I need you to design us an inkjet coder, the machine beside a packing line that prints dates, lot numbers and short codes on goods as they run past, without touching them. Our packing customers keep asking for one they can look after themselves. Expect about 300 a year. The ink is solvent-based and dries fast, and its vapour burns, so keep it out of the electrics and give us a way to pipe it off. The halls are dusty and run from 5 to 40 °C. The machines get wiped down, not hosed.

The main box has to fit a space 550 mm wide, 350 deep and 750 high, counting its fittings but not the plugs or the line to the printing end. Keep it under 30 kg empty, so two people can lift it. The printing end sits at the goods, up to 2.4 m away. It should be no longer than 300 mm and go through a 70 mm gap between guide rails. Codes are up to 8 mm high. The line between the two will get tugged, say with 100 N, and anything that swings open will be leaned on with 50 N at its edge. Power is 100 to 240 V through a standard IEC 60320 C14 inlet, 100 W at most. The customer's product sensor and speed encoder plug in too. Operators need a screen of at least 220 mm diagonal. They refill ink and thinner and clean the printing end without tools, and they mustn't be able to mix up the two fluids or get a shock. Carry at least 600 ml of each.

We're a small stainless fabrication and machining shop. I can give you one injection mould at most, and one fitter builds each machine.

# The design

**Ink that must not stand still**

The ink decides the principle. A head that fires only on demand leaves ink standing in its nozzle between goods, and this ink dries there. A continuous jet keeps moving all shift and throws its drops across a gap. In return I need a closed circuit: unprinted drops must be caught, sucked back and thinned again.

I choose a 62 µm ruby nozzle, pulsed at 64 kHz, and aim for 18 m/s. The drops then lie 18/64,000 = 0.28 mm apart, or 4.5 nozzle diameters, which is where a jet breaks up readily. The speed is an estimate until the first jet runs.

**Stacking ink and electronics**

The ink tray is 360 mm wide and the electronics plate 330. Side by side they need 690 mm, and the space is 550. So I stack them, with the ink below, where a leak can't run onto the board. The cabinet is 400 wide, 295 deep and 670 high. A shelf welded in all round separates the two rooms, and the wires pass it in a sealed grommet. The upper room gets filtered air from a fan, and its mats change from outside, under snap-on grilles. The ink room breathes through slots in the back wall. The tank has its own vent union in the right wall, for an extraction hose.

One tall door would uncover the mains parts at every refill. I use two. The lower has a quarter-turn latch worked by hand; the upper is held by a screw that needs a key. The upper front leans back 19°, toward the eyes of someone standing. Both doors are folded trays with 6 mm foam, into which a lip on the frame sinks 2 mm, a third of its thickness.

Cabinet and doors are 1.5 mm 304 sheet. A moulded case would use up more than my one mould, and many paints soften under solvent wipes.

A slotted rail and a stay stop each door at 120°. With 50 N at the free edge, 407 mm from the hinge, and the stay pulling 60 mm from the hinge, the stay carries 50 × 407/60 = 340 N. That sets the load on the stays, rails and lugs.

**One block for the ink circuit**

Separate valves joined by hoses would add two fittings for every valve. Instead an acetal block closes the mixer tank and carries the gear pump, four valves, the pressure sensor and a venturi on drilled galleries. The pump sends ink through a 3 µm filter, and the board trims its speed to hold 310 to 360 kPa. A relief valve opens at 450.

The venturi draws fresh ink or thinner from the cartridges. Its 0.6 mm jet takes about 0.28 mm² × 29 m/s × 0.7 = 5.7 ml/s. A dip pipe ends 82 mm below the tank's rim, 4 mm deeper than the "empty" level pin, so its outlet stays flooded. A falling ball measures viscosity. Its flush line has a 0.25 mm orifice, because a plain 2 mm fitting has eleven times the area of the venturi's jet and would rob the print pressure.

The cartridges slide onto hollow needles, tilted 15° to drain. A stud beside each needle enters a pocket in the right cartridge and stops the wrong one 1.5 mm short of the needle's tip.

**Steering drops inside a 48 mm tube**

The head is a 48 mm stainless sleeve over an acetal chassis. In line along the jet sit a heater and valve block, the drop generator, a slotted charge electrode, two deflection plates and a gutter. Drops left uncharged fly into the gutter, whose bore is 1.2 mm and whose mouth is 65 mm from the nozzle. An aim off by 0.6/65, half a degree, misses it. I don't trust fixed seats to hold that, so the generator stands on a pivot with two pitch and two yaw screws.

The plates stand at plus and minus 4 kV, 4 mm apart, which gives 8/4 = 2 kV/mm. One flares until the gap is 8 mm, to let the bent drops out. The nearest plate edge is 4.4 mm from the earthed sleeve, 0.9 kV/mm on average. A 30 MΩ resistor in each lead limits the current to 4,000/30 million = 0.13 mA. A plate of about 9 pF stores ½ × 9 pF × (4 kV)² = 0.07 mJ.

For cleaning, two turns of a thumbscrew free the sleeve, which slides off on its slot while the screw stays in the head. A magnet in the sleeve leaves with it, and the reed switch that it held closed cuts the high voltage.

I could shorten the head by moving its 36 mm valve block into the cabinet. Then a tube of 2.7 m would lie between valve and nozzle and go on dribbling after shut-off, so the block stays.

**Leads that fit only their own voltage**

Everything is fed from a bought supply of 24 V and 100 W. The board has 26 sockets in five plug series. Four are sorted by voltage, so a 5 V sensor can't be plugged into 24 V. Two leads of one series can still be swapped. That gives a wrong function, so the leads are labelled. With the cover switch's lead it could leave the high voltage on, and there a label isn't enough: that switch has the fifth series to itself, with pins 1.5 mm apart, and its plug fits no other socket.

**What our shop makes**

Most sheet parts are laser cut, folded with an inside radius equal to the sheet, TIG or spot welded and passivated. Hands pass the edges of the large sheets at refills, and deburring by hand depends on care, so I have those edges rounded by machine before folding. The one mould goes to the polypropylene tank, with a 3 mm wall and 1.5° draft. The bezel is routed from ABS sheet, and the gaskets are die-cut. The manifold is milled from plate; its deepest gallery is 77 mm at 6.8 mm diameter, 11 diameters, which a long drill still reaches. Wetted metal is 316. The plates are milled and polished against flashover. Pumps, valves, display, supplies, hinges, latch, conduit and fittings are bought.

One fitter builds the electronics plate, ink system, doors and head separately at the bench. The welded cabinet gets its wall fittings first, then the electronics. The ink tray slides through the lower opening, hooks under two studs at the rear and takes two screws at the front. The doors follow. Last, tubes and wires are pulled through the conduit and connected, and the head is closed.

**Against the brief**

- Space: met. It is 476 mm wide over the port caps and the gland on the conduit elbow, 298 deep over the latch and 670 high.
- Mass: about 27 kg empty, to be weighed. Some 1.6 m² of sheet at 12 kg/m² makes 19 kg, and the rest about 8.
- Power: met. Without the board's own few watts, the loads add up to 72 W, and the ink room's fan will add about 2, so about 74/0.87 = 85 W from the mains, which leaves 15 there, or 15 × 0.87 = 13 W for the board. The supply takes 100 to 240 V through a C14 inlet.
- Line sensors: met, with two three-pole sockets.
- Screen: met, with a 200 × 152 mm window, 251 mm diagonal.
- Fluids: met. Each cartridge holds about 750 ml (58 × 108 × 123 mm inside), and the studs prevent a mix-up.
- Reach: met, with 2.7 m of conduit.
- Head through the 70 mm gap: met, at 58.5 mm over the thumbscrew.
- Head length: met, but only just. The valves in the head take their length, and a rear housing of 58 mm would make it 322 mm with the gland nut. The housing is therefore 35 mm long, which gives 35 + 251 = 286, or 286 + 13 = 299 with the nut.
- Codes 8 mm high: to be tested. The exit slot reaches almost 16 mm to the side of the jet.
- 5 to 40 °C: to be tested. I estimate that jet speed drifts 4% each way. The pressure range gives √(360/310) = 1.08, which only just trims that, and there is no ink thermometer. One must be added, and the range widened toward the relief valve's 450 kPa if the first jet drifts further.
- Leaning on doors: to be tested. The stay's pivot screw is the tightest place: 340 N at 3 mm on a 4 mm thread core gives 340 × 3/6.3 = 160 MPa. A plain stainless screw yields at about 200, which leaves only 200/160 = 1.25. So it is bought in class A2-70, with a yield of 450: 450/160 = 2.8. I estimate up to about 120 MPa in the front frame. Tipping isn't settled: 50 N down on the edge of the lower door, when it stands straight out, pulls with 50 × 0.43 = 21.5 Nm over the front feet. If the 27 kg lie midway in the depth, they hold 265 × 0.107 = 28 Nm, less some 6 for the opened door. That is too close, so the cabinet needs brackets that bolt it down, against the tug too. They aren't in the model yet.
- Tug on the line: to be tested at the conduit's clamping rings.
- Vapour and sparks: missed in part, since the pump motors and valve coils stand in the ink room itself. A fan outside the right wall, where the elbow sticks out further, must blow filtered air through it, and nothing electric in there may get current before the air has been changed or once the flow stops. The fan itself mustn't light vapour that has gathered overnight. How to ensure that, where the flow switch sits and which relay holds the current back have to be worked out. Whether the vapour then stays under a quarter of its lower explosive limit, even with a leak, must be measured. The shelf's seam needs a leak test, and the 0.07 mJ must be checked against the ink's ignition energy.
- Tools: met. Refilling and rinsing need only fingers, and so does reaching a blocked nozzle. A screw from beneath would need a key to take off the charge electrode, so a knurled one holds it from above. Over the 14 mm electrode the sleeve, 21 mm up, leaves 7 mm, and the screw's head takes 4. It turns into a steel bush in the chassis, where the charge lead has its own screw beneath.
- Shock: to be tested. Mains parts are behind the screwed door, and the reed switch cuts the high voltage when the sleeve is off. An inductive switch would stay on with any metal held close to it. Two things must be tried: that the coils of the head valves don't hold the reed switch closed, and that solvent doesn't loosen the magnet's glue, since a loose magnet could stick to the switch and keep it on.
- One mould, one fitter: one mould is met; the building time is to be tested, and it decides how many fitters 300 a year take.
- Dust and wiping: to be tested at the filter mats, the door foam, and the open slots in the back wall and in the head's end plate.

Two more weak spots remain. The ABS bezel, grilles and handles and the acrylic lens and badge soften under strong solvents, so they may only be wiped with water. The venturi's suction and the flush flow are worked out, not measured.

The model below doesn't have the ink room's fan, flow switch and relay yet. They come next, with the brackets and the ink thermometer. Without the fan, switch and relay, no machine is filled with ink, not even for a trial.

design.py (build123d, millimetres) builds the pieces and their assembly, and ends with product, the parts list, where each made piece names the folder of its shop programs. Its other words: bodies: what moves as one, the first standing still; joins: how the copies of a body hold; joints: a tree, each at 0 in the pose drawn; after: joints that move first; holds_by: the pair that keeps a setting, or hand, or load; stops: copies that meet at the end of a range; loops: pins that close a linkage; cables: drawn only; order: each copy with the way it comes from, and how far; show: about six seconds of the product at work; comes_out: pulls right out; along: threaded on before the wire is fixed; flexes: a piece that bends as the hinge; yearly: how many are made in a year; spec: the ratings, loads, sizes and flows of such a product. Part 1 of 4:

FILE: design.py
"""Continuous inkjet coder: a welded stainless cabinet with two doors, an ink system, electronics, and a print head on a conduit."""
from functools import cache
from math import asin, cos, degrees, radians, sin, tan
from typing import NamedTuple

from build123d import *


UP, DOWN = (Align.CENTER, Align.CENTER, Align.MIN), (Align.CENTER, Align.CENTER, Align.MAX)
PX, NX, PY, NY, PZ, NZ = (1, 0, 0), (-1, 0, 0), (0, 1, 0), (0, -1, 0), (0, 0, 1), (0, 0, -1)
PITCH = {2: 0.4, 3: 0.5, 4: 0.7, 5: 0.8, 6: 1, 8: 1.25, 10: 1.5}  # ISO coarse threads
CLEAR = {2: 2.4, 3: 3.4, 4: 4.5, 6: 6.6}  # clearance holes
CLINCH_HOLE, STANDOFF_HOLE = {4: 5.4, 5: 6.4}, {3: 4.2, 4: 7.1}
REAM_SHORT = 0.5  # a reamer stops so far short of the drilled depth
DOWEL_D, DOWEL_TIGHT, DOWEL_FREE, LONG_DOWEL, SHORT_DOWEL = 3, 2.97, 3.03, 12, 8


class Bore(NamedTuple):
    """A drilled hole: its mouth, the way in, diameter and depth; if tapped, the thread's size, length and pitch; if reamed, to what size."""
    at: tuple
    way: tuple
    d: float
    depth: float
    tap: float = 0
    thread: float = 0
    pitch: float = 0
    ream: float = 0


def tapped(at, way, size, thread, depth, pitch=0):
    pitch = pitch or PITCH[size]
    return Bore(at, way, round(size - pitch, 1), depth, size, thread, pitch)


def reamed(at, way, size, length):
    return Bore(at, way, round(size - 0.2, 1), length + REAM_SHORT, ream=size)


def four(x, y):
    return [(-x, -y), (x, -y), (x, y), (-x, y)]


def grown(outline, by):
    """A rounded rectangle, so much larger all round."""
    length, width, radius = outline
    return length + 2 * by, width + 2 * by, radius + by


def facing(at, normal):
    return Location(Plane(at, z_dir=normal))


# Cabinet
T, R = 1.5, 1.5  # sheet and inside bend radius
BEND = R + T
WIDTH, BACK, TOP = 400, 295, 670
FLOOR = 10  # height of the feet
HALF, INSIDE = WIDTH / 2, WIDTH / 2 - T
DOOR_DEPTH, FRONT, LEAN = 22, 23, 19
LOWER_Z, LOWER_H, UPPER_Z, UPPER_H = 11, 390, 423, 261
LOWER, UPPER = Pos(0, 0, LOWER_Z), Pos(0, 0, UPPER_Z) * Rot(-LEAN, 0, 0)  # door frames: y inward, z up the door
OPENING_W = 368
LOWER_OPENING, UPPER_OPENING = (195, 358), (135, 230)  # middle and height
GASKET_T, GASKET_W, SQUEEZE = 6, 13, 2
LOWER_GASKET, UPPER_GASKET = [(GASKET_T, (OPENING_W - T + GASKET_W, h - T + GASKET_W, 6), (OPENING_W - T - GASKET_W, h - T - GASKET_W, 1)) for _, h in (LOWER_OPENING, UPPER_OPENING)]
LIP_EDGE = T + GASKET_T - SQUEEZE
DIVIDER_Z, DIVIDER_FLANGE, GROMMET_AT, GROMMET_D, HARNESS_D = 394, 14, (120, 235), 32, 11
AIR_SLOT, AIR_PITCH, AIR_COUNT, AIR_ROWS = (30, 4), 14, 16, (45, 350)  # in the back of the ink compartment
FEET = [(x, 160 + y) for x, y in four(175, 120)]
LUG, LUG_AT, LUG_GAP = (30, 18, 5), (12, 132), 3.5  # a screw in the lug pins the upper door shut
LUG_HOLE = tapped((0, 0, LUG[2]), NZ, 5, LUG[2] + 2, LUG[2] + 4)
SHOULDER_D, SHOULDER_L, SHOULDER_THREAD, SHOULDER_SLOT = 6, 6, 5, 6.5
STAY_L, STAY_W, STAY_T, STAY_PIVOT, DOOR_OPEN = 250, 14, 5, (-87, 31), 120
STAY_HOLE = tapped((STAY_L, 0, STAY_T), NZ, 5, STAY_T + 2, STAY_T + 4)
RAIL_L, RAIL_REACH, RAIL_FOOT, SLOT_Y = 350, 24, 10, 15
NYLON_T, SHIM_T, WAVE_T = 1.6, 0.5, 0.5  # the upper stay's brake
EARTH_AT, DOOR_EARTH, EARTH_STUD, TAG_T, TAG_L, TAG_FAN = (-180, 425), (-155, 45), 16, 0.8, 14, (20, 50, 80, 110)
BONDING_Z = 2 * TAG_T + 3.2  # the mains earth lies alone under the first nut

# Hinges, latch and plates
HINGE_OUT, HINGE_DEPTH, HINGE_L, KNUCKLE_D, KNUCKLE_L, HINGE_OPEN = 7, 17, 35, 12, 17, 170
BODY_LEAF_SCREWS, DOOR_LEAF_SCREWS = [(20, -10), (20, 10)], [(-6, -13), (-6, 13)]
LOWER_HINGES, UPPER_HINGES = (55, 335), (52, 212)
BAR_T = 8
LATCH_AT, LATCH_D, LATCH_BODY, CAM_T = (150, 240), 58, 42, 4
BADGE_AT, BADGE, LABEL_AT, LABEL = (128, 44), (103, 37, 1), (228, 122), (103, 84, 0.2)

# Bezel and display
BEZEL_Z, BEZEL, BEZEL_EDGE = 132, (276, 214, 8), 1.5
WINDOW, WINDOW_BEVEL = (200, 152), 3
LINE_Y, LINE_X, LINE_W, LINE_DEPTH, LINE_CURL = 91, 113, 1.5, 0.5, 4
LENS, LENS_SEAT, LAMP_SLOT, LAMP_LEADS = (120, 8, 2), (126, 12), (104, 6), -48
LENS_STEPS = [(LENS_SEAT, 1), ((LENS[0] + 0.4, LENS[1] + 0.4), LENS[2] + 1), (LAMP_SLOT, BEZEL[2])]
DISPLAY, DISPLAY_FACE, DISPLAY_SEAL, POCKET_DEPTH = (222, 168, 18), 2, 3, 4
COMPUTER = (150, 100, 14)  # on the display's back
DISPLAY_GASKET = (DISPLAY_SEAL, (DISPLAY[0] - 1, DISPLAY[1] - 1, 4), (WINDOW[0] + 4, WINDOW[1] + 2, 1))
BEZEL_GROOVE, BEZEL_GROOVE_W, BEZEL_GROOVE_DEPTH = (266, 204, 4), 5, 2
BEZEL_GASKET = (DISPLAY_SEAL, grown(BEZEL_GROOVE, 2), grown(BEZEL_GROOVE, -2))
CLAMP_SCREWS, EDGE_SCREWS = [(x, y) for x in (-126, 126) for y in (-70, 0, 70)], four(66, 89)
BEZEL_SCREWS = CLAMP_SCREWS + EDGE_SCREWS
INSERT_HOLES = [Bore((x, y, 0), PZ, 4, 5.5) for x, y in BEZEL_SCREWS]

# Side walls, as (y, z)
FAN_AT, FAN_HOLES, FAN_D, GRILLE = (186, 552), four(41.25, 41.25), 88, (100, 100, 11)  # 92 mm fan, holes at 82.5
GRILLE_SKIRT, GRILLE_FACE, MAT_D = 1.5, 2, 92
VENT_AT, VENT_D = (70, 305), 8
INLET_AT, INLET_BODY, INLET_SCREWS = (235, 424), (54, 27), [(0, -24), (0, 24)]
PORTS_AT, PORT_D = [(152, 426), (95, 426)], 24
HANDLE_AT, HANDLE, HANDLE_CUT = (157, 351), (110, 47), (102, 41)
SOCKETS_AT, SOCKET_D = [(170, 480), (220, 480)], 16
ELBOW_AT, ELBOW_SCREWS, ELBOW_REACH, ELBOW_BORE = (245, 300), four(19.5, 19.5), 32, 20

# Electronics
PLATE, PLATE_Z, PLATE_OFF, PLATE_SCREWS = (330, 195), 542, 12, four(157, 89)
PSU_AT, PSU, PSU_SCREWS = (-100, 12), (97, 129, 30), [(0, -32), (0, 32)]
HV_AT, HV, HV_SCREWS = (70, -70), (80, 36, 22), [(-30, 0), (30, 0)]
BOARD_AT, BOARD, BOARD_OFF = (55, 20), (204, 120, 1.6), 10
BOARD_SCREWS = [(x, y) for x in (-97, 0, 97) for y in (-55, 55)]
PLUG_ROWS = {-44: "pump vacuum ink solvent bleed visco pressure level ball feed flush heater rinse",
             44: "fan display lamp trigger encoder strobe cover gutter phase piezo hv charge bias"}
PLUG_PITCH, PIN_PITCH = 14, {"XH": 2.5, "PH": 2, "EH": 2.5, "XA": 2.5, "ZH": 1.5}  # JST series
PLUGS = {name: (-88 + k * PLUG_PITCH, y) for y, row in PLUG_ROWS.items() for k, name in enumerate(row.split())}
# The series keys each lead: XH for 24 V, PH for 5 V and less, EH for the head's two drives, XA for the high-voltage module, ZH for the cover switch alone
KEYED_PLUGS = {"PH": "pressure level strobe gutter phase", "EH": "piezo charge", "XA": "hv bias", "ZH": "cover"}
PLUG_SERIES = dict.fromkeys(PLUGS, "XH") | {name: series for series, names in KEYED_PLUGS.items() for name in names.split()}
POWER_AT, POWER_PITCH = (-95, 2.5), 5

# Ink system
TRAY_OFF, TRAY_W, TRAY_Y, TRAY_RIM, PANEL_H = 20, 360, (40, 280), 15, 250
TRAY_Z, PANEL_Y = FLOOR + TRAY_OFF, TRAY_Y[1] - T
TRAY_SCREWS, TRAY_STUDS = [[(x, y) for x in (-90, 90)] for y in (50, 245)]
TRAY_STUD, KEYHOLE, KEYHOLE_SLIDE = (5, 2, 9, 3), (5.5, 10), 10  # the tray's rear hooks under two shoulder screws
HOLDERS_X, HOLDER_BACK, HOLDER = (-144, -64), 196, (65, 138, 50)
RAMP_TILT, RAMP_H, RAMP_LEGS, RAMP_W = 15, 12, (-125, -10), 136  # the cartridges drain toward their needles
CARTRIDGE, NECK_L, NEEDLE_Z = (60, 125, 110), 10, 16
KEYS_X, KEY_Y, KEY_L, KEY_POCKET = (-19, 19), 6, 30, (6, 17)  # a stud stops the wrong cartridge short of the needle
NEEDLE_D, NEEDLE_L, NEEDLE_BORE, NEEDLE_FLANGE, NEEDLE_THREAD, NEEDLE_TAIL = 3.6, 14, 2, (12, 3), (6, 8), (3, 16)
STAND_AT, STAND = (72, 150), (172, 164, 106)
TANK_W, TANK_H, TANK_WALL, TANK_R, TANK_DRAFT = 128, 100, 3, 12, 1.5
MANIFOLD_W, MANIFOLD_H, MANIFOLD_R, GALLERY_Z = 160, 24, 8, 10
TANK_GROOVE, TANK_GROOVE_W, TANK_GROOVE_DEPTH, TANK_CORD = (131, 131, 14), 4, 2.3, 3
PORT_THREAD = {5: 11.5, 8: 17.5}  # fittings go two diameters into plastics
RIM_SCREWS = [(x, y) for x in (-72, 0, 72) for y in (-72, 0, 72) if x or y]
PUMP_AT, PUMP_PORTS, PUMP_SCREWS = (-30, 35), 8, four(17, 17)
PRESSURE_Y, VACUUM_Y, VALVE_PORTS, VALVE_SCREWS = 36, -35, 5, [(-5, -11), (5, 11)]
VALVES = {"ink": (-58, VACUUM_Y - VALVE_PORTS), "solvent": (-40, VACUUM_Y - VALVE_PORTS),
          "bleed": (-22, VACUUM_Y - VALVE_PORTS), "visco": (12, PRESSURE_Y + VALVE_PORTS)}
TOP_PORTS = {"feed": (56, PRESSURE_Y), "drive": (45, PRESSURE_Y), "flush": (VALVES["solvent"][0], -64)}
TANK_PORTS = {"return": (20, -45), "overflow": (35, -45), "vent": (50, -45)}
FILLER_AT, FILLER = (-38, -6), (20, 1.5, 12)  # M20 x 1.5: for the first fill, and for a hose that draws old ink off
SENSOR_AT, VENTURI_AT = (30, PRESSURE_Y), (0, VACUUM_Y)
LEVEL_PINS, LEVEL_TOP = {(10, 0): 110, (24, 0): 110, (38, 0): 80, (52, 0): 55}, 8  # common, empty, low, full
EDGE = MANIFOLD_W / 2
SIDE_PORTS = {name: ((x, EDGE if y > 0 else -EDGE, GALLERY_Z), NY if y > 0 else PY) for name, (x, y) in VALVES.items()}
MAIN_PORTS = {"pump": ((PUMP_AT[0], EDGE, GALLERY_Z), NY), "filter": ((EDGE, PRESSURE_Y, GALLERY_Z), NX)}
PICK_UP_AT, TO_GALLERY = (PUMP_AT[0], PUMP_AT[1] - PUMP_PORTS), MANIFOLD_H - GALLERY_Z
VENTURI_BORES, VENTURI_SCREWS = [(9.8, 18), (8.5, MANIFOLD_H)], [(0, -9), (0, 9)]  # stepped, so that the lower seal passes the gallery untouched
VENTURI_MOUTHS = [(VENTURI_BORES[0][0], MANIFOLD_H), (VENTURI_BORES[1][0], MANIFOLD_H - VENTURI_BORES[0][1])]  # diameter and height
SEAL_LEAD, SEAL_LEAD_ANGLE, SEAL_LEAD_R = 1.5, 15, 2  # a cone with a rounded foot eases each O-ring into its bore, ISO 3601-2
MANIFOLD_HOLES = [
    *[Bore((x, y, MANIFOLD_H), NZ, CLEAR[4], MANIFOLD_H) for x, y in RIM_SCREWS],
    *[tapped((PUMP_AT[0] + x, PUMP_AT[1] + y, MANIFOLD_H), NZ, 4, 10, 14) for x, y in PUMP_SCREWS],
    *[tapped((x + u, y + v, MANIFOLD_H), NZ, 3, 7, 9) for x, y in VALVES.values() for u, v in VALVE_SCREWS],
    *[Bore((x, y + v, MANIFOLD_H), NZ, 2.5, TO_GALLERY) for x, y in VALVES.values() for v in (-VALVE_PORTS, VALVE_PORTS)],
    *[tapped((x, y, MANIFOLD_H), NZ, 5, PORT_THREAD[5], TO_GALLERY) for x, y in (*TOP_PORTS.values(), SENSOR_AT)],
    *[tapped((x, y, MANIFOLD_H), NZ, 5, PORT_THREAD[5], MANIFOLD_H) for x, y in TANK_PORTS.values()],
    tapped((*FILLER_AT, MANIFOLD_H), NZ, FILLER[0], FILLER[2] + 4, MANIFOLD_H, FILLER[1]),
    *[tapped((x, y, MANIFOLD_H), NZ, 4, 11, MANIFOLD_H) for x, y in LEVEL_PINS],
    *[Bore((x, y, 0), PZ, CLEAR[4], 14) for x, y in LEVEL_PINS],
    Bore((*PICK_UP_AT, MANIFOLD_H), NZ, 4.2, MANIFOLD_H), tapped((*PICK_UP_AT, 0), PZ, 8, PORT_THREAD[8], 20),
    Bore((PUMP_AT[0], PUMP_AT[1] + PUMP_PORTS, MANIFOLD_H), NZ, 4.2, TO_GALLERY),
    *[Bore((*VENTURI_AT, MANIFOLD_H), NZ, *size) for size in VENTURI_BORES],
    *[tapped((VENTURI_AT[0] + x, VENTURI_AT[1] + y, MANIFOLD_H), NZ, 3, 7, 9) for x, y in VENTURI_SCREWS],
    *[tapped(*SIDE_PORTS[name], 5, PORT_THREAD[5], EDGE - abs(y) - VALVE_PORTS + 1.5) for name, (x, y) in VALVES.items()],
    tapped(*MAIN_PORTS["pump"], 8, PORT_THREAD[8], EDGE - PUMP_AT[1] - PUMP_PORTS + 2),
    tapped(*MAIN_PORTS["filter"], 8, PORT_THREAD[8], EDGE - VALVES["visco"][0] + 2),  # pressure gallery
    tapped((-EDGE, VACUUM_Y, GALLERY_Z), PX, 8, PORT_THREAD[8], EDGE - 3),  # vacuum gallery
]
VENTURI_HEAD, VENTURI_FLANGE, VENTURI_L, VENTURI_LANDS = (10, 12), (25, 6), 26, [d - 0.1 for d, depth in VENTURI_BORES]
VENTURI_GROOVES = [(8.2, 3.5, 5), (7, 9, 16), (6.9, 20, 21.5)]  # seal, suction, seal: diameter, from, to
VENTURI_HOLES = [tapped((0, 0, VENTURI_HEAD[1]), NZ, 5, PORT_THREAD[5], 20), tapped((0, 0, VENTURI_HEAD[1]), NZ, 3, 25.4, 26.5),  # inlet and the jet's seat
                 tapped((0, 0, -VENTURI_L), PZ, 5, 5.3, 6.5), Bore((0, 0, -VENTURI_L), PZ, 1.2, 12),  # outlet and throat
                 Bore((VENTURI_GROOVES[1][0] / 2, 0, -13.5), NX, 1.5, VENTURI_GROOVES[1][0]),  # suction
                 *[Bore((x, y, VENTURI_FLANGE[1]), NZ, CLEAR[3], VENTURI_FLANGE[1]) for x, y in VENTURI_SCREWS]]
DIP_PIPE, DIP_THREAD = (4, 2.5, 80), (5, 4)  # the venturi's diffuser ends under the lowest level, so that ink floods the throat
RESTRICTOR = (0.25, 0.5)  # bore and length: the jet keeps its pressure while the viscometer is flushed
FILTER_AT, FILTER, VACUUM_AT, FLUSH_AT, VACUUM_SCREWS = (-132, 170), (56, 110), (-40, 180), (5, 255), [(-30, 0), (30, 0)]
VISCO_AT, VISCO, VISCO_CLIPS, CLIP_BACK = (135, 205), (12, 80), (0, -26.5), 8  # the sensor is caught between the clips
GLASS, GLASS_Z, BALL_STOP = (6, 4.2, 38), -26, 20  # the ball falls in the glass; above it a pin keeps it off the outlet, and the ink flows past
VISCO_HOLES = [tapped((0, 0, -VISCO[1] / 2), PZ, 5, PORT_THREAD[5], VISCO[1] / 2 + GLASS_Z + 1),
               tapped((0, 0, VISCO[1] / 2), NZ, 8, PORT_THREAD[8], VISCO[1] / 2 - GLASS_Z - GLASS[2]),
               reamed((0, 0, VISCO[1] / 2), NZ, GLASS[0] - 0.04, VISCO[1] / 2 - GLASS_Z), Bore((VISCO[0] / 2, 0, BALL_STOP), NX, 1.95, VISCO[0] + 1)]

# Print head: x from the sleeve's rear end along the jet
SLEEVE_D, SLEEVE_WALL, SLEEVE_L, ROOF, END_T = 48, 1.5, 250, 18, 1
END_COLUMNS, END_PITCH, END_HOLE, EXIT_SLOT, CREASE_SLOT = (4.4, 11, 17.6), 6, 2.4, (-7.5, 12.5, 4.5), (5.5, 1.5, 21.3)
HOUSING_L, HOUSING_STRAIGHT, HOUSING_END, HOUSING_SCREW_R, HOUSING_SEAT, SEAT_W = 35, 16, 38, 19, 19, 6
HEAD_BORE, GLAND_THREAD, GLAND_L = 18.5, (20, 1.5, 9), 13  # M20 x 1.5 gland
HOUSING_SCREWS = [(HOUSING_SCREW_R * cos(radians(a)), HOUSING_SCREW_R * sin(radians(a))) for a in (0, 120, 240)]
HOUSING_HOLES = [Bore((0, y, z), NX, CLEAR[3], HOUSING_SEAT + 1) for y, z in HOUSING_SCREWS]
THUMB_X, HEAD_YAW, HEAD_PITCH, HEAD_ROLL = 28, 195.5, 2.7, 18
HEAD = Pos(244.1, -149.9, 35.8) * Rot(0, 0, HEAD_YAW) * Rot(0, HEAD_PITCH, 0) * Rot(HEAD_ROLL, 0, 0)
THUMB_SLOT, THUMB_SLOT_L = 4.2, THUMB_X + 0.5  # it keys the sleeve, and the thumbscrew stays in the collar
COLLAR_D, COLLAR_L, COLLAR_RING, LEAD_IN = 44.6, 60, 16, 5
LEAD_D = round(COLLAR_D - 2 * LEAD_IN * tan(radians(20)), 1)  # the sleeve rides up on both steps of the collar
COLLAR_OUTLINE = [(0, COLLAR_D), (COLLAR_RING - LEAD_IN, COLLAR_D), (COLLAR_RING, LEAD_D), (COLLAR_RING + LEAD_IN, COLLAR_D), (COLLAR_L - LEAD_IN, COLLAR_D), (COLLAR_L, LEAD_D)]
CHASSIS_X, CHASSIS_W, CHASSIS_T, CHASSIS_SCREWS, CHASSIS_DOWELS = (24, 243), 38, 10, (38, 53), [(29, -8), (54, 8)]
HEAD_EARTH = tapped((COLLAR_RING, 0, 16), NX, 3, 6.5, 8)
COLLAR_HOLES = [HEAD_EARTH, *[tapped((0, y, z), PX, 3, 8, 10) for y, z in HOUSING_SCREWS],
                *[tapped((x, 0, -CHASSIS_T), NZ, 4, 14, 16) for x in (THUMB_X, *CHASSIS_SCREWS)],
                *[reamed((x, y, -CHASSIS_T), NZ, DOWEL_TIGHT, LONG_DOWEL / 2 + 0.5) for x, y in CHASSIS_DOWELS]]

# Jet parts on the chassis
JET_Y, JET_Z = -4, 10.5
BLOCK_X, BLOCK, BLOCK_SCREWS, BLOCK_PORT, HEATER_AT, HEATER = 70, (36, 34, 8), [(18, -13.5), (18, 13.5)], 8, -8, (3, 18)
HEAD_VALVES, HEAD_VALVE_SCREWS = {"feed": (9.5, -BLOCK_PORT / 2), "flush": (26.5, BLOCK_PORT / 2)}, (-5.5, 5.5)
BLOCK_Z = BLOCK[2] / 2
BLOCK_HOLES = [
    *[tapped((x, y, BLOCK[2]), NZ, 3, BLOCK[2], BLOCK[2]) for x, y in BLOCK_SCREWS],
    *[tapped((x + u, y, BLOCK[2]), NZ, 2, 5, 6.2) for x, y in HEAD_VALVES.values() for u in HEAD_VALVE_SCREWS],
    *[Bore((x, v, BLOCK[2]), NZ, 1.6, BLOCK_Z) for x, y in HEAD_VALVES.values() for v in (0, 2 * y)],
    *[tapped((0, 2 * y, BLOCK_Z), PX, 3, 5, x + 1) for x, y in HEAD_VALVES.values()],
    tapped((BLOCK[0], 0, BLOCK_Z), NX, 3, 5, BLOCK[0] - HEAD_VALVES["feed"][0] + 1),
    Bore((BLOCK[0], HEATER_AT, BLOCK_Z), NX, HEATER[0] + 0.1, HEATER[1]),
]
GENERATOR_X, GENERATOR, GENERATOR_GAP, BLEED_Y = 138, (25, 22, 14), 1, JET_Y - 7.5
GENERATOR_TOP = GENERATOR_GAP + GENERATOR[2]

# The generator stands on a pivot and two screws that pitch it; two more yaw it by its peg, and a sprung screw draws it down
PIVOT_X, PEG_X, PEG_DEPTH, PEG_ROOM, DRAW_X, AIM_L = 22, 3, 4, 5, 15, 8
PITCH_SCREWS, PIVOT_SEAT = [(8.5, JET_Y - 8), (8.5, JET_Y + 8)], (3.05, 2)
PASSAGE_X, PIEZO_SEAT, PIEZO, BACKING, NOZZLE_SEAL = 7, (7, 5.25), (6, 2), (6, 4), (4.2, 0.8)
NOZZLE, NOZZLE_SCREWS, JEWEL, NOZZLE_BORE, NOZZLE_LAND = (2, 16, 8), (-5, 5), (2, 1), 0.062, 0.06
GENERATOR_PORTS = {"in": (0, BLOCK_Z), "bleed": (BLEED_Y, JET_Z)}  # the inlet lies in line with the heater block's outlet
GENERATOR_EARTH = tapped((13.5, 2.5, GENERATOR_TOP), NZ, 3, 6.5, 8)
PASSAGES = [tapped((PASSAGE_X, JET_Y + GENERATOR[1] / 2, JET_Z), NY, 3, 4, JET_Y + GENERATOR[1] / 2 - BLEED_Y + 1.5), tapped((PASSAGE_X, 0, GENERATOR_TOP), NZ, 3, 4, GENERATOR_TOP - BLOCK_Z + 1)]

GENERATOR_HOLES = [
    tapped((DRAW_X, JET_Y, GENERATOR_GAP), PZ, 3, 5.5, 7), GENERATOR_EARTH, *PASSAGES,
    reamed((PEG_X, JET_Y, GENERATOR_GAP), PZ, DOWEL_TIGHT, PEG_DEPTH), reamed((PIVOT_X, JET_Y, GENERATOR_GAP), PZ, DOWEL_TIGHT, SHORT_DOWEL - GENERATOR_GAP - PIVOT_SEAT[1]),
    *[tapped((0, y, z), PX, 3, 4, 5) for y, z in GENERATOR_PORTS.values()], *[Bore((0, y, z), PX, 1.6, PASSAGE_X - 0.4) for y, z in GENERATOR_PORTS.values()],
    Bore((GENERATOR[0], JET_Y, JET_Z), NX, 1.6, GENERATOR[0] - PASSAGE_X - 0.4),  # 18 mm resonant bore
    *[tapped((GENERATOR[0], JET_Y + y, JET_Z), NX, 2, 5, 6.5) for y in NOZZLE_SCREWS],
]
JEWEL_SEAT = [Bore((0, 0, 0), PX, *size) for size in (JEWEL, (1.8, 1.5), (1.2, NOZZLE[0]))]  # the ink presses the jewel against a ledge
NOZZLE_HOLES = [Bore((0, y, 0), PX, CLEAR[2], NOZZLE[0]) for y in NOZZLE_SCREWS]
ELECTRODE_X, ELECTRODE, ELECTRODE_Y, ELECTRODE_SLOT, ELECTRODE_SCREW, ELECTRODE_DOWEL = 173, (8, 19, 14), -2.5, (1, 6), 3, -9  # it lifts off its dowel, to reach the nozzle
ELECTRODE_BUSH, ELECTRODE_KNOB = (5.05, 7, 3), (10, 4, 20)  # shank, flats and height of the hexagon; head, its height and the screw's length
ELECTRODE_HOLES = [Bore((0, ELECTRODE_SCREW, 0), PZ, CLEAR[3], ELECTRODE[2]), Bore((0, JET_Y, 0), PZ, 2.5, 8.5), reamed((0, ELECTRODE_DOWEL, 0), PZ, DOWEL_FREE, SHORT_DOWEL / 2 + 0.5)]
PHASE_X, PHASE = 182, (6.35, 22.5)  # the end of a coaxial line: its earthed jacket guards the core
PLATES_X, PLATES_L, PLATES_H, PLATES_T, PLATES_SCREWS = 192, 32, 14, 6, (6, 26)
STRAIGHT_Y, PLATES_GAP, FLARE_FROM, FLARE = JET_Y - 1.5, 4, 12, 4
STRAIGHT_HOLES = [tapped((x, STRAIGHT_Y - PLATES_T / 2, 0), PZ, 3, 7, 9) for x in PLATES_SCREWS]
FLARED_HOLES = [tapped((x, STRAIGHT_Y + PLATES_GAP + FLARE + PLATES_T / 2, 0), PZ, 3, 7, 9) for x in PLATES_SCREWS]
GUTTER_X, GUTTER_D, GUTTER_WALL, GUTTER_R, GUTTER_MOUTH, GUTTER_TAIL, RETURN_Z = 238, 2, 0.4, 5, 4, 7, -16
COVER_X, COVER_L, COVER_TOP, COVER_PITCH, LED_SEAT = 64, 25, 5.6, 0.5, 4.8  # M5 x 0.5 reed switch
MAGNET = (4, 2)  # on the sleeve's inner wall, 1 mm under the switch
MAGNET_Z = -((SLEEVE_D / 2 - SLEEVE_WALL) ** 2 - (MAGNET[0] / 2) ** 2) ** 0.5
RETURN_SENSOR, RESISTORS, RESISTOR, RESISTOR_Z = (122, -8), [(112, 11.5), (124, 11.5)], (6.8, 18), -13
SPACER, SPACER_FLANGE = (4.5, 3.2), (7, 0.8)  # steel spacers carry the deck screws' force through the plastic
DECK_SCREWS = [*[(BLOCK_X + x, y) for x, y in BLOCK_SCREWS], *[(PLATES_X + h.at[0], h.at[1]) for h in STRAIGHT_HOLES + FLARED_HOLES]]
# Slots, from centre to centre and their width: a way down for the wires, and an H of air that leaves each plate on an island
WIRE_SLOT, ISLAND_ENDS = ((63, -11), (77, -11), 8), (PLATES_X - 3, PLATES_X + PLATES_L + 3)
CHASSIS_SLOTS = [WIRE_SLOT, *[((x, -13), (x, 11), PLATES_GAP) for x in ISLAND_ENDS], (*[(x, STRAIGHT_Y + 3) for x in ISLAND_ENDS], PLATES_GAP)]
GUTTER_SLOT = ((GUTTER_X, JET_Y), (CHASSIS_X[1] + 2, JET_Y), GUTTER_D + 0.1)
CHASSIS_HOLES = [
    *[Bore((x, y, 0), NZ, SPACER[0] - 0.05, CHASSIS_T) for x, y in DECK_SCREWS], *[reamed((x, y, 0), NZ, RESISTOR[0] - 0.09, CHASSIS_T + 1) for x, y in RESISTORS],
    *[Bore((x, 0, 0), NZ, CLEAR[4], CHASSIS_T) for x in CHASSIS_SCREWS], *[reamed((x, y, 0), NZ, DOWEL_FREE, CHASSIS_T + 1) for x, y in CHASSIS_DOWELS],
    Bore((GENERATOR_X + PEG_X, JET_Y, 0), NZ, PEG_ROOM, CHASSIS_T), Bore((GENERATOR_X + DRAW_X, JET_Y, 0), NZ, CLEAR[4], CHASSIS_T),
    *[tapped((GENERATOR_X + x, y, 0), NZ, 3, CHASSIS_T, CHASSIS_T) for x, y in PITCH_SCREWS],
    reamed((ELECTRODE_X, ELECTRODE_SCREW, 0), NZ, 5, CHASSIS_T + 1), Bore((ELECTRODE_X, JET_Y, 0), NZ, 4, LED_SEAT), Bore((ELECTRODE_X, JET_Y, 0), NZ, 3, CHASSIS_T), reamed((ELECTRODE_X, ELECTRODE_DOWEL, 0), NZ, DOWEL_TIGHT, SHORT_DOWEL / 2),
    reamed((PHASE_X, JET_Y, 0), NZ, PHASE[0] - 0.05, CHASSIS_T + 1), tapped((*RETURN_SENSOR, 0), NZ, 3, CHASSIS_T, CHASSIS_T), tapped((COVER_X, 0, 0), NZ, 5, CHASSIS_T, CHASSIS_T, COVER_PITCH),
]
CHASSIS_SIDE_HOLES = [
    tapped((GUTTER_X, -CHASSIS_W / 2, -CHASSIS_T / 2), PY, 3, 15, 17), Bore((GENERATOR_X + PEG_X, CHASSIS_W / 2, -CHASSIS_T / 2), NY, CLEAR[3], 8),
    *[tapped((GENERATOR_X + PEG_X, side * CHASSIS_W / 2, -CHASSIS_T / 2), (0, -side, 0), 3, CHASSIS_W / 2 - side * JET_Y - 1, CHASSIS_W / 2 - side * JET_Y) for side in (-1, 1)],
]

# Conduit
CONDUIT_D, CONDUIT_BORE, GUARD_D, GUARD_L, RIB_PITCH = 22, 16, 26, 300, 6
BUSH_BORE = 7.5  # the bushes at both ends squeeze the bundle of lines
CONDUIT_CURVE = [(372, -82, 43), (411, -18, 40), (427, 60, 31), (413, 160, 17), (372, 228, 12), (290, 308, 11.5)]
COIL_AT, COIL_R, COIL_RISE = (170, 495), 147, 26  # the spare length lies coiled behind the cabinet


def left(y, z):
    return Location(Plane((-HALF, y, z), x_dir=NY, z_dir=NX))


def right(y, z):
    return Location(Plane((HALF, y, z), x_dir=PY, z_dir=PX))


def front(x, y, z):
    return Location(Plane((x, y, z), x_dir=PX, z_dir=NY))


def hinges(door, heights):
    return [door * Pos(-HALF - HINGE_OUT, HINGE_DEPTH, z) for z in heights]


def leaf_screws(places, screws):
    return [p * facing((HINGE_OUT + T, y, z), PX) for p in places for y, z in screws]


HINGES = hinges(LOWER, LOWER_HINGES) + hinges(UPPER, UPPER_HINGES)
FLIP = Rot(180, 0, 0)
SCREEN, LATCH = UPPER * front(0, 0, BEZEL_Z), LOWER * front(LATCH_AT[0], 0, LATCH_AT[1])
DECK = front(0, BACK - PLATE_OFF - T, PLATE_Z)  # the electronics plate's face
PCB = DECK * Pos(*BOARD_AT, BOARD_OFF - T)
RIM = Pos(*STAND_AT, TRAY_Z + T + STAND[2] + TANK_WALL)  # the tank's top
INK_TOP = RIM * Pos(0, 0, MANIFOLD_H)
RAMP = Pos(sum(HOLDERS_X) / 2, HOLDER_BACK, TRAY_Z + T)
HOLDERS = [Pos(x, HOLDER_BACK, TRAY_Z + T + RAMP_H) * Rot(-RAMP_TILT, 0, 0) for x in HOLDERS_X]
NEEDLES = [p * front(0, -T, NEEDLE_Z) for p in HOLDERS]
FILTER_PLACE = Pos(FILTER_AT[0], PANEL_Y - CLIP_BACK - FILTER[0] / 2, FILTER_AT[1])
VISCO_PLACE = Pos(VISCO_AT[0], PANEL_Y - CLIP_BACK - VISCO[0] / 2, VISCO_AT[1])
VACUUM_PLACE, FLUSH_PLACE = [front(x, PANEL_Y, z) for x, z in (VACUUM_AT, FLUSH_AT)]
PANEL_SCREWS = [FILTER_AT, *[(VISCO_AT[0], VISCO_AT[1] + z) for z in VISCO_CLIPS], *[(x + u, z + v) for x, z in (VACUUM_AT, FLUSH_AT) for u, v in VACUUM_SCREWS]]
GLANDS = [HEAD * facing((-HOUSING_L, 0, 0), NX), right(*ELBOW_AT) * facing((0, -ELBOW_REACH, ELBOW_REACH), NY)]
BARBS = {**{n: INK_TOP * Pos(*p) for n, p in (TOP_PORTS | TANK_PORTS).items()},
         **{n: RIM * facing(*p) * FLIP for n, p in SIDE_PORTS.items()}, "venturi": INK_TOP * Pos(*VENTURI_AT, VENTURI_HEAD[1]),
         "fall in": VISCO_PLACE * Pos(0, 0, -VISCO[1] / 2) * FLIP}
FALL_OUT = VISCO_PLACE * Pos(0, 0, VISCO[1] / 2)
FINE_BARBS = ["feed", "bleed"]  # for the tubes to the head
WIDE_BARBS = [name for name in BARBS if name not in (*FINE_BARBS, "visco")]
MAIN_BARBS = {n: RIM * Location(Plane(at, x_dir=turn, z_dir=-Vector(inward))) for (n, (at, inward)), turn in zip(MAIN_PORTS.items(), (NZ, PZ))}
MAIN_ELBOW = (22, 11.5)  # reach and height of the branch
HEAD_BARBS = {**{n: HEAD * facing((BLOCK_X, 2 * y, BLOCK_Z), NX) for n, (x, y) in HEAD_VALVES.items()},
              "out": HEAD * facing((BLOCK_X + BLOCK[0], 0, BLOCK_Z), PX), "bleed": HEAD * facing((GENERATOR_X, *GENERATOR_PORTS["bleed"]), NX)}
LAST_FILTER = HEAD * facing((GENERATOR_X, *GENERATOR_PORTS["in"]), NX)
GUN = HEAD * Pos(GENERATOR_X, 0, 0)
HEAD_EARTHS = [HEAD * facing(HEAD_EARTH.at, PX), GUN * Pos(GENERATOR_EARTH.at)]
PIEZO_PLACE = HEAD * facing((GENERATOR_X + PIEZO_SEAT[1], JET_Y, JET_Z), NX)
NOZZLE_PLACE = HEAD * Pos(GENERATOR_X + GENERATOR[0], JET_Y, JET_Z)
THUMB = HEAD * facing((THUMB_X, 0, -SLEEVE_D / 2), NZ)
DOOR_LUG = UPPER * Location(Plane((INSIDE - LUG_GAP, *LUG_AT), x_dir=PZ, z_dir=NX))
LINTELS = [door * Pos(0, 0, middle + height / 2 - T - LUG[2]) for door, (middle, height) in ((LOWER, LOWER_OPENING), (UPPER, UPPER_OPENING))]  # under the stays' lugs
EARTHS = [front(EARTH_AT[0], BACK - T, EARTH_AT[1]), *[door * facing((DOOR_EARTH[0], T, DOOR_EARTH[1]), PY) for door in (LOWER, UPPER)]]
TAGS = [*[p * Pos(0, 0, TAG_T) for p in EARTHS], *[EARTHS[0] * Pos(0, 0, BONDING_Z + k * TAG_T) * Rot(0, 0, a) for k, a in enumerate(TAG_FAN)]]


def spot(place, x=0, y=0, z=0):
    return (place * Pos(x, y, z)).position


def way(place, axis=PZ):
    return spot(place, *axis) - spot(place)


def slide(angle):
    """Where the stay's end stands in its rail when the door is so far open."""
    hinge = Vector(-HALF - HINGE_OUT, HINGE_DEPTH)
    pivot = hinge + (Vector(STAY_PIVOT) - hinge).rotate(Axis.Z, angle)
    return pivot.X + (STAY_L ** 2 - (pivot.Y - SLOT_Y) ** 2) ** 0.5


STAYS = [p * Pos(*STAY_PIVOT, -(SHOULDER_L + STAY_T) / 2) * Rot(0, 0, degrees(asin((SLOT_Y - STAY_PIVOT[1]) / STAY_L))) for p in LINTELS]
SLIDERS = [p * Pos(STAY_L, 0) * FLIP for p in STAYS]


def conduit_path():
    """From the head's gland along the floor, round the coil and up to the elbow."""
    coil = [(COIL_AT[0] + COIL_R * cos(radians(a)), COIL_AT[1] - COIL_R * sin(radians(a)), CONDUIT_D / 2 + 0.5 + COIL_RISE * max(a - 135, 0) / 360) for a in range(90, 721, 45)]
    ends = [(spot(g, z=3), spot(g, z=30)) for g in GLANDS]
    riser = ends[1][1] + Vector(18, 45, -130)
    with BuildLine() as path:
        Line(*ends[0])
        Spline(ends[0][1], *CONDUIT_CURVE, *coil, riser, ends[1][1], tangents=(way(GLANDS[0]), -way(GLANDS[1])), tangent_scalars=(1, 1))
        Line(ends[1][1], ends[1][0])
    return path.wire()


CONDUIT = conduit_path()
CONDUIT_L = CONDUIT.length


@cache
def section(s):
    """The plane across the conduit, so far along it."""
    ahead = CONDUIT % (s / CONDUIT_L)
    return Plane(CONDUIT @ (s / CONDUIT_L), x_dir=ahead.cross(Vector(0, -0.5, 1)), z_dir=ahead)


# Features that many pieces share
def drill(holes):
    for h in holes:
        with Locations(facing(h.at, h.way)):
            Cylinder(h.d / 2, h.depth, align=UP, mode=Mode.SUBTRACT)
            if h.tap:
                Cylinder(h.tap / 2, h.thread, align=UP, mode=Mode.SUBTRACT)
            if h.ream:
                Cylinder(h.ream / 2, h.depth - REAM_SHORT, align=UP, mode=Mode.SUBTRACT)


def pierce(places, d):
    """Round holes through one sheet, whichever of its faces the places lie on."""
    with Locations(*places):
        Cylinder(d / 2, 2 * T + 1, mode=Mode.SUBTRACT)


def cut_out(place, width, height, radius):
    with BuildSketch(Plane(place)) as window:
        RectangleRounded(width, height, radius)
    extrude(window.sketch, amount=T + 0.5, both=True, mode=Mode.SUBTRACT)


def strip(plane, corners, width, t=T):
    """Sheet folded along a line through its middle, and centred on the plane."""
    with BuildPart() as folded:
        with BuildSketch(plane):
            with BuildLine():
                FilletPolyline(*corners, radius=1.5 * t) if len(corners) > 2 else Line(*corners)
            trace(line_width=t)
        extrude(amount=width / 2, both=True)
    return folded.part


def channel(plane, width, leg, length):
    """A U with the outside of its web on the plane's x axis."""
    x = (width - T) / 2
    return strip(plane, [(-x, leg), (-x, T / 2), (x, T / 2), (x, leg)], length)


def revolved(*profile):
    with BuildPart() as body:
        with BuildSketch(Plane.XZ):
            Polygon(*profile, align=None)
        revolve(axis=Axis.Z)
    return body.part


def ring(outside, inside, height):
    return revolved((inside / 2, 0), (outside / 2, 0), (outside / 2, height), (inside / 2, height))


def slab(length, width, height, radius):
    with BuildPart() as body:
        with BuildSketch():
            RectangleRounded(length, width, radius)
        extrude(amount=height)
    return body.part


def hexagon(flats, height):
    with BuildPart() as body:
        with BuildSketch():
            RegularPolygon(flats / 2, 6, major_radius=False, rotation=30)
        extrude(amount=height)
    return body.part


# Cabinet
def front_line(inset):
    """Foot, knee and brow of the front, so far inside its face, as (y, z)."""
    depth = FRONT + inset
    knee = spot(UPPER, 0, depth, depth * tan(radians(LEAN / 2)))
    return [(depth, FLOOR + inset), (depth, knee.Z), (depth + (TOP - inset - knee.Z) * tan(radians(LEAN)), TOP - inset)]


def make_shell():
    with BuildPart() as shell:
        add(channel(Plane((0, BACK, (TOP + FLOOR) / 2), x_dir=PX, z_dir=NZ), WIDTH, BACK - FRONT, TOP - FLOOR))
        with BuildSketch(Plane.YZ) as side:
            Polygon(*front_line(0), (BACK, TOP), (BACK, FLOOR), align=None)
            fillet(side.vertices().filter_by(lambda v: v.X < BACK - 1), BEND)
        extrude(amount=HALF, both=True, mode=Mode.INTERSECT)
        for wall in (left(*FAN_AT), right(*FAN_AT)):
            pierce([wall], FAN_D)
            pierce([wall * Pos(p) for p in FAN_HOLES], CLEAR[4])
        for wall in (left, right):
            cut_out(wall(*HANDLE_AT), *HANDLE_CUT, 1)
        cut_out(left(*INLET_AT), INLET_BODY[0] + 0.4, INLET_BODY[1] + 0.4, 1)
        pierce([left(*INLET_AT) * Pos(p) for p in INLET_SCREWS], CLEAR[3])
        pierce([left(*p) for p in PORTS_AT], PORT_D + 0.4)
        pierce(leaf_screws(HINGES, BODY_LEAF_SCREWS), CLEAR[4])
        pierce([right(*p) for p in SOCKETS_AT], SOCKET_D + 0.4)
        pierce([right(*ELBOW_AT)], ELBOW_BORE + 4)
        pierce([right(*ELBOW_AT) * Pos(p) for p in ELBOW_SCREWS], CLINCH_HOLE[4])
        pierce([DECK * Pos(x, y, -PLATE_OFF) for x, y in PLATE_SCREWS], STANDOFF_HOLE[4])
        pierce(EARTHS[:1], 4)
        pierce([right(*VENT_AT)], VENT_D + 0.4)
        with BuildSketch(Plane.XZ.offset(-BACK)):
            with Locations(*[(0, z) for z in AIR_ROWS]), GridLocations(AIR_PITCH, 0, AIR_COUNT, 1):
                SlotOverall(*AIR_SLOT, rotation=90)
        extrude(amount=T, mode=Mode.SUBTRACT)
    return shell.part


def make_front_frame():
    with BuildPart() as frame:
        add(strip(Plane.YZ, [(BACK - T, FLOOR + T / 2), *front_line(T / 2), (BACK - T, TOP - T / 2)], 2 * INSIDE))
        fillet(frame.edges().filter_by(Axis.Z).group_by(Axis.Y)[-1], R)
        for door, (middle, height) in ((LOWER, LOWER_OPENING), (UPPER, UPPER_OPENING)):
            cut_out(door * front(0, FRONT, middle), OPENING_W, height, BEND)
        pierce([Pos(x, y, FLOOR) for x, y in FEET], CLINCH_HOLE[5])
        pierce([Pos(x, y, FLOOR) for x, y in TRAY_SCREWS + TRAY_STUDS], STANDOFF_HOLE[4])
    return frame.part


def make_divider():  # welded all round, it shuts the solvent's vapour out of the electronics
    start, end = FRONT + T, BACK - T
    with BuildPart() as shelf:
        add(channel(Plane((0, (start + end - 2 * BEND) / 2, 0), x_dir=PX, z_dir=PY), 2 * INSIDE, DIVIDER_FLANGE, end - start - 2 * BEND))
        add(strip(Plane.YZ, [(start, -T / 2), (end - T / 2, -T / 2), (end - T / 2, -DIVIDER_FLANGE)], 2 * (INSIDE - 2 * BEND)))
        pierce([Pos(GROMMET_AT)], GROMMET_D)
    return shelf.part


def lip(opening):
    """Half of the collar that stands in an opening and sinks into the door's gasket."""
    middle, height = opening
    return channel(Plane((-OPENING_W / 2, (LIP_EDGE + FRONT + T) / 2, 0), x_dir=PZ, z_dir=PY), height, OPENING_W / 2, FRONT + T - LIP_EDGE)


def make_lower_lip():
    return lip(LOWER_OPENING)


def make_upper_lip():
    return lip(UPPER_OPENING)


def make_door_lug():
    with BuildPart() as lug:
        with BuildSketch() as outline:
            with Locations((0, FRONT - LUG_AT[0])):
                Rectangle(*LUG[:2], align=(Align.CENTER, Align.MAX))
            fillet(outline.vertices().group_by(Axis.Y)[0], 4)
        extrude(amount=LUG[2])
        drill([LUG_HOLE])
    return lug.part

def make_stay():
    with BuildPart() as stay:
        with BuildSketch():
            SlotCenterPoint((STAY_L / 2, 0), (0, 0), STAY_W)
            Circle(SHOULDER_SLOT / 2, mode=Mode.SUBTRACT)
        extrude(amount=STAY_T)
        drill([STAY_HOLE])
    return stay.part

def make_stay_rail():  # the slot's end stops the open door
    start, end = slide(DOOR_OPEN) + (SHOULDER_SLOT - SHOULDER_D) / 2, slide(0) + 3
    with BuildPart() as rail:
        add(strip(Plane.YZ, [(1.5 * T, T / 2 - RAIL_FOOT), (1.5 * T, 0), (RAIL_REACH, 0)], RAIL_L))
        with BuildSketch():
            SlotCenterPoint(((start + end) / 2, SLOT_Y), (end, SLOT_Y), SHOULDER_SLOT)
        extrude(amount=T, both=True, mode=Mode.SUBTRACT)
    return rail.part


def door_tray(height, lean, hinge_heights):
    """A tray with four flanges; the top one leans, so that it lies level on a sloping door."""
    rise, turn = tan(radians(lean)), radians(90 - lean)
    corner = height + T / 2 * (rise - 1 / sin(turn))
    bottom = [(DOOR_DEPTH, T / 2), (BEND, T / 2)]
    top = [(y, corner + (y - T / 2) * rise) for y in (BEND, DOOR_DEPTH)]
    flat = height - BEND * tan(turn / 2) - BEND
    with BuildPart() as door:  # the corners keep a bend relief
        add(strip(Plane.YZ, [bottom[0], (T / 2, T / 2), (T / 2, corner), top[1]], WIDTH - 2 * BEND))
        add(channel(Plane.XY.offset(BEND + flat / 2), WIDTH, DOOR_DEPTH, flat))
        for flange in (bottom, top):
            add(strip(Plane.YZ, flange, 2 * INSIDE - 0.4))
        with BuildSketch(Plane.YZ.offset(INSIDE), Plane.YZ.offset(-HALF)):
            Polygon((BEND, 0), (DOOR_DEPTH, 0), (DOOR_DEPTH, height + DOOR_DEPTH * rise), (BEND, height + BEND * rise), align=None)
        extrude(amount=T)
        pierce(leaf_screws(hinges(Pos(), hinge_heights), DOOR_LEAF_SCREWS), CLEAR[4])
    return door.part


def make_lower_door():
    with BuildPart() as door:
        add(door_tray(LOWER_H, 0, LOWER_HINGES))
        pierce([front(LATCH_AT[0], 0, LATCH_AT[1])], LATCH_BODY + 0.4)
    return door.part


def make_upper_door():
    with BuildPart() as door:
        add(door_tray(UPPER_H, LEAN, UPPER_HINGES))
        cut_out(front(0, 0, BEZEL_Z), DISPLAY[0] + 2, DISPLAY[1] + 2, 4)
        pierce([front(x, 0, BEZEL_Z + y) for x, y in BEZEL_SCREWS], CLEAR[3])
        pierce([front(LAMP_LEADS, 0, BEZEL_Z - LINE_Y)], 5)  # for the lamp's leads
        with BuildSketch(Plane.YZ.offset(HALF)), Locations(LUG_AT):
            SlotOverall(SHOULDER_SLOT + 2.5, SHOULDER_SLOT, rotation=90)
        extrude(amount=-T, mode=Mode.SUBTRACT)
    return door.part


def bar_holes(hinge_heights):
    return [Bore((HINGE_DEPTH + y, at + z, BAR_T), NZ, CLEAR[4], BAR_T + 1) for at in hinge_heights for y, z in DOOR_LEAF_SCREWS]


def hinge_bar(height, lean, hinge_heights):
    """Backs the door's hinge flange, and carries its twist to the flanges above and below."""
    ys = (BEND, DOOR_DEPTH - 1)
    top = [(y, height + y * tan(radians(lean)) - T / cos(radians(lean))) for y in ys[::-1]]
    with BuildPart() as bar:
        with BuildSketch():
            Polygon(*[(y, T) for y in ys], *top, align=None)
        extrude(amount=BAR_T)
        drill(bar_holes(hinge_heights))
    return bar.part


def make_lower_bar():
    return hinge_bar(LOWER_H, 0, LOWER_HINGES)


def make_upper_bar():
    return hinge_bar(UPPER_H, LEAN, UPPER_HINGES)


def flat_gasket(thickness, outside, window):
    with BuildPart() as gasket:
        with BuildSketch():
            RectangleRounded(*outside)
            RectangleRounded(*window, mode=Mode.SUBTRACT)
        extrude(amount=thickness)
    return gasket.part


def band(middle, width, height):
    return flat_gasket(height, grown(middle, width / 2), grown(middle, -width / 2))


def make_lower_gasket():
    return flat_gasket(*LOWER_GASKET)


def make_upper_gasket():
    return flat_gasket(*UPPER_GASKET)


def make_badge():
    return slab(*BADGE, 2)


# Screen
def bezel_lines():
    """The middle lines of the grooves above and below the window."""
    with BuildLine() as lines:
        for y, start in ((LINE_Y, 0), (-LINE_Y, LENS_SEAT[0] / 2 - LINE_W)):
            Line((start, y), (LINE_X, y))
            JernArc((LINE_X, y), PX, LINE_CURL, -90 if y > 0 else 90)
        mirror(about=Plane.YZ)
    return Wire.combine(lines.edges())


def make_bezel():
    with BuildPart() as bezel:
        add(slab(*BEZEL, 3))
        chamfer(bezel.edges().group_by(Axis.Z)[-1], BEZEL_EDGE)
        add(slab(*WINDOW, BEZEL[2], 2), mode=Mode.SUBTRACT)
        chamfer(bezel.faces().sort_by(Axis.Z)[-1].inner_wires()[0].edges(), WINDOW_BEVEL)
        add(slab(DISPLAY[0] + 1, DISPLAY[1] + 1, POCKET_DEPTH, 4), mode=Mode.SUBTRACT)
        with BuildSketch(Plane.XY.offset(BEZEL[2])):
            for line in bezel_lines():
                SlotArc(line, LINE_W)
        extrude(amount=-LINE_DEPTH, mode=Mode.SUBTRACT)
        for size, depth in LENS_STEPS:
            with BuildSketch(Plane((0, -LINE_Y, BEZEL[2]))):
                SlotOverall(*size)
            extrude(amount=-depth, mode=Mode.SUBTRACT)
        add(band(BEZEL_GROOVE, BEZEL_GROOVE_W, BEZEL_GROOVE_DEPTH), mode=Mode.SUBTRACT)
        drill(INSERT_HOLES)
    return bezel.part


def make_status_lens():
    with BuildPart() as lens:
        with BuildSketch():
            SlotOverall(*LENS[:2])
        extrude(amount=LENS[2])
    return lens.part


def make_display_gasket():
    return flat_gasket(*DISPLAY_GASKET)


def make_bezel_gasket():
    return flat_gasket(*BEZEL_GASKET)


def make_display_clamp():
    foot, toe, step = -1.5 * T, DISPLAY_FACE - DISPLAY[2] - T / 2, DISPLAY[0] / 2 + 3
    with BuildPart() as clamp:
        add(strip(Plane.XZ, [(step + 20, foot), (step, foot), (step, toe), (step - 14, toe)], 160))
        pierce([Pos(x, y, foot) for x, y in CLAMP_SCREWS if x > 0], CLEAR[3])
    return clamp.part


# Electronics
def make_electronics_plate():
    with BuildPart() as plate:
        with Locations((0, 0, -T)):
            add(slab(*PLATE, T, 4))
        pierce(PLATE_SCREWS, CLEAR[4])
        pierce([Pos(BOARD_AT) * Pos(p) for p in BOARD_SCREWS], STANDOFF_HOLE[3])
        pierce([Pos(PSU_AT) * Pos(p) for p in PSU_SCREWS] + [Pos(HV_AT) * Pos(p) for p in HV_SCREWS], CLEAR[3])
    return plate.part


def make_control_board():
    with BuildPart() as board:
        Box(*BOARD, align=UP)
        drill([Bore((x, y, 0), PZ, 3.2, BOARD[2]) for x, y in BOARD_SCREWS])
    return board.part


# Ink system
def make_ink_tray():
    start, end = TRAY_Y
    with BuildPart() as tray:
        add(channel(Plane.XZ.offset(-(start + end - 2 * BEND) / 2), TRAY_W, TRAY_RIM, end - start - 2 * BEND))
        add(strip(Plane.YZ, [(end - 4 * BEND, T / 2), (end - T / 2, T / 2), (end - T / 2, PANEL_H)], TRAY_W - 4 * BEND))
        pierce(TRAY_SCREWS, CLEAR[4])
        with BuildSketch(), Locations(*[(x, y + KEYHOLE_SLIDE) for x, y in TRAY_STUDS]):
            Circle(KEYHOLE[1] / 2)
            with Locations((0, -KEYHOLE_SLIDE / 2)):
                SlotCenterToCenter(KEYHOLE_SLIDE + 1, KEYHOLE[0], rotation=90)
        extrude(amount=T, mode=Mode.SUBTRACT)
        pierce([front(x, end, z - TRAY_Z) for x, z in PANEL_SCREWS], CLINCH_HOLE[4])
    return tray.part


def make_cartridge_ramp():
    tilt = radians(RAMP_TILT)
    tops = [(y, RAMP_H - y * tan(tilt) - T / 2 / cos(tilt)) for y in RAMP_LEGS]
    return strip(Plane.YZ, [(RAMP_LEGS[0], 0), *tops, (RAMP_LEGS[1], 0)], RAMP_W)


def make_cartridge_holder():
    width, length, height = HOLDER
    with BuildPart() as holder:
        add(channel(Plane.XZ.offset(length / 2 + BEND), width, height, length - 2 * BEND))
        add(strip(Plane.YZ, [(-length, T / 2), (-T / 2, T / 2), (-T / 2, 2 * NEEDLE_Z)], width - 4 * BEND))
        pierce([front(0, 0, NEEDLE_Z)], CLEAR[6])
        pierce([front(x, 0, NEEDLE_Z + KEY_Y) for x in KEYS_X], 4)
    return holder.part


def make_needle():
    (flange, thick), (thread, length), (tail, end) = NEEDLE_FLANGE, NEEDLE_THREAD, NEEDLE_TAIL
    tip, bore = thick + NEEDLE_L, NEEDLE_BORE / 2
    return revolved((bore, -end), (tail / 2 - 0.2, -end), (tail / 2, 1.5 - end), (tail / 2, -length), (thread / 2 - 0.7, -length), (thread / 2, 0.7 - length),
                    (thread / 2, 0), (flange / 2, 0), (flange / 2, thick), (NEEDLE_D / 2, thick), (NEEDLE_D / 2, tip - 3), (bore + 0.4, tip), (bore, tip))


def make_tank_stand():
    with BuildPart() as stand:
        add(channel(Plane((0, 0, 0), x_dir=PX, z_dir=PY), STAND[0], STAND[2], STAND[1]))
        cut_out(Pos(), TANK_W + 2, TANK_W + 2, TANK_R + 1)
        pierce(RIM_SCREWS, CLINCH_HOLE[4])
    return stand.part


def tank_form(inset):
    """The tank's outside or its room, from the rim down."""
    with BuildPart() as form:
        for depth in (0, TANK_H - inset):
            lean = inset + depth * tan(radians(TANK_DRAFT))
            with BuildSketch(Plane.XY.offset(-depth)):
                RectangleRounded(TANK_W - 2 * lean, TANK_W - 2 * lean, TANK_R - lean)
        loft()
        fillet(form.edges().group_by(Axis.Z)[0], 2 * TANK_WALL - inset)
    return form.part


def make_mixer_tank():
    with BuildPart() as tank:
        add(tank_form(0))
        with Locations((0, 0, -TANK_WALL)):
            add(slab(MANIFOLD_W, MANIFOLD_W, TANK_WALL, MANIFOLD_R))
        fillet(tank.faces().filter_by(Axis.Z).sort_by(Axis.Z)[1].inner_wires()[0].edges(), 1)
        add(tank_form(TANK_WALL), mode=Mode.SUBTRACT)
        drill([Bore((x, y, 0), NZ, CLEAR[4], TANK_WALL) for x, y in RIM_SCREWS])
    return tank.part
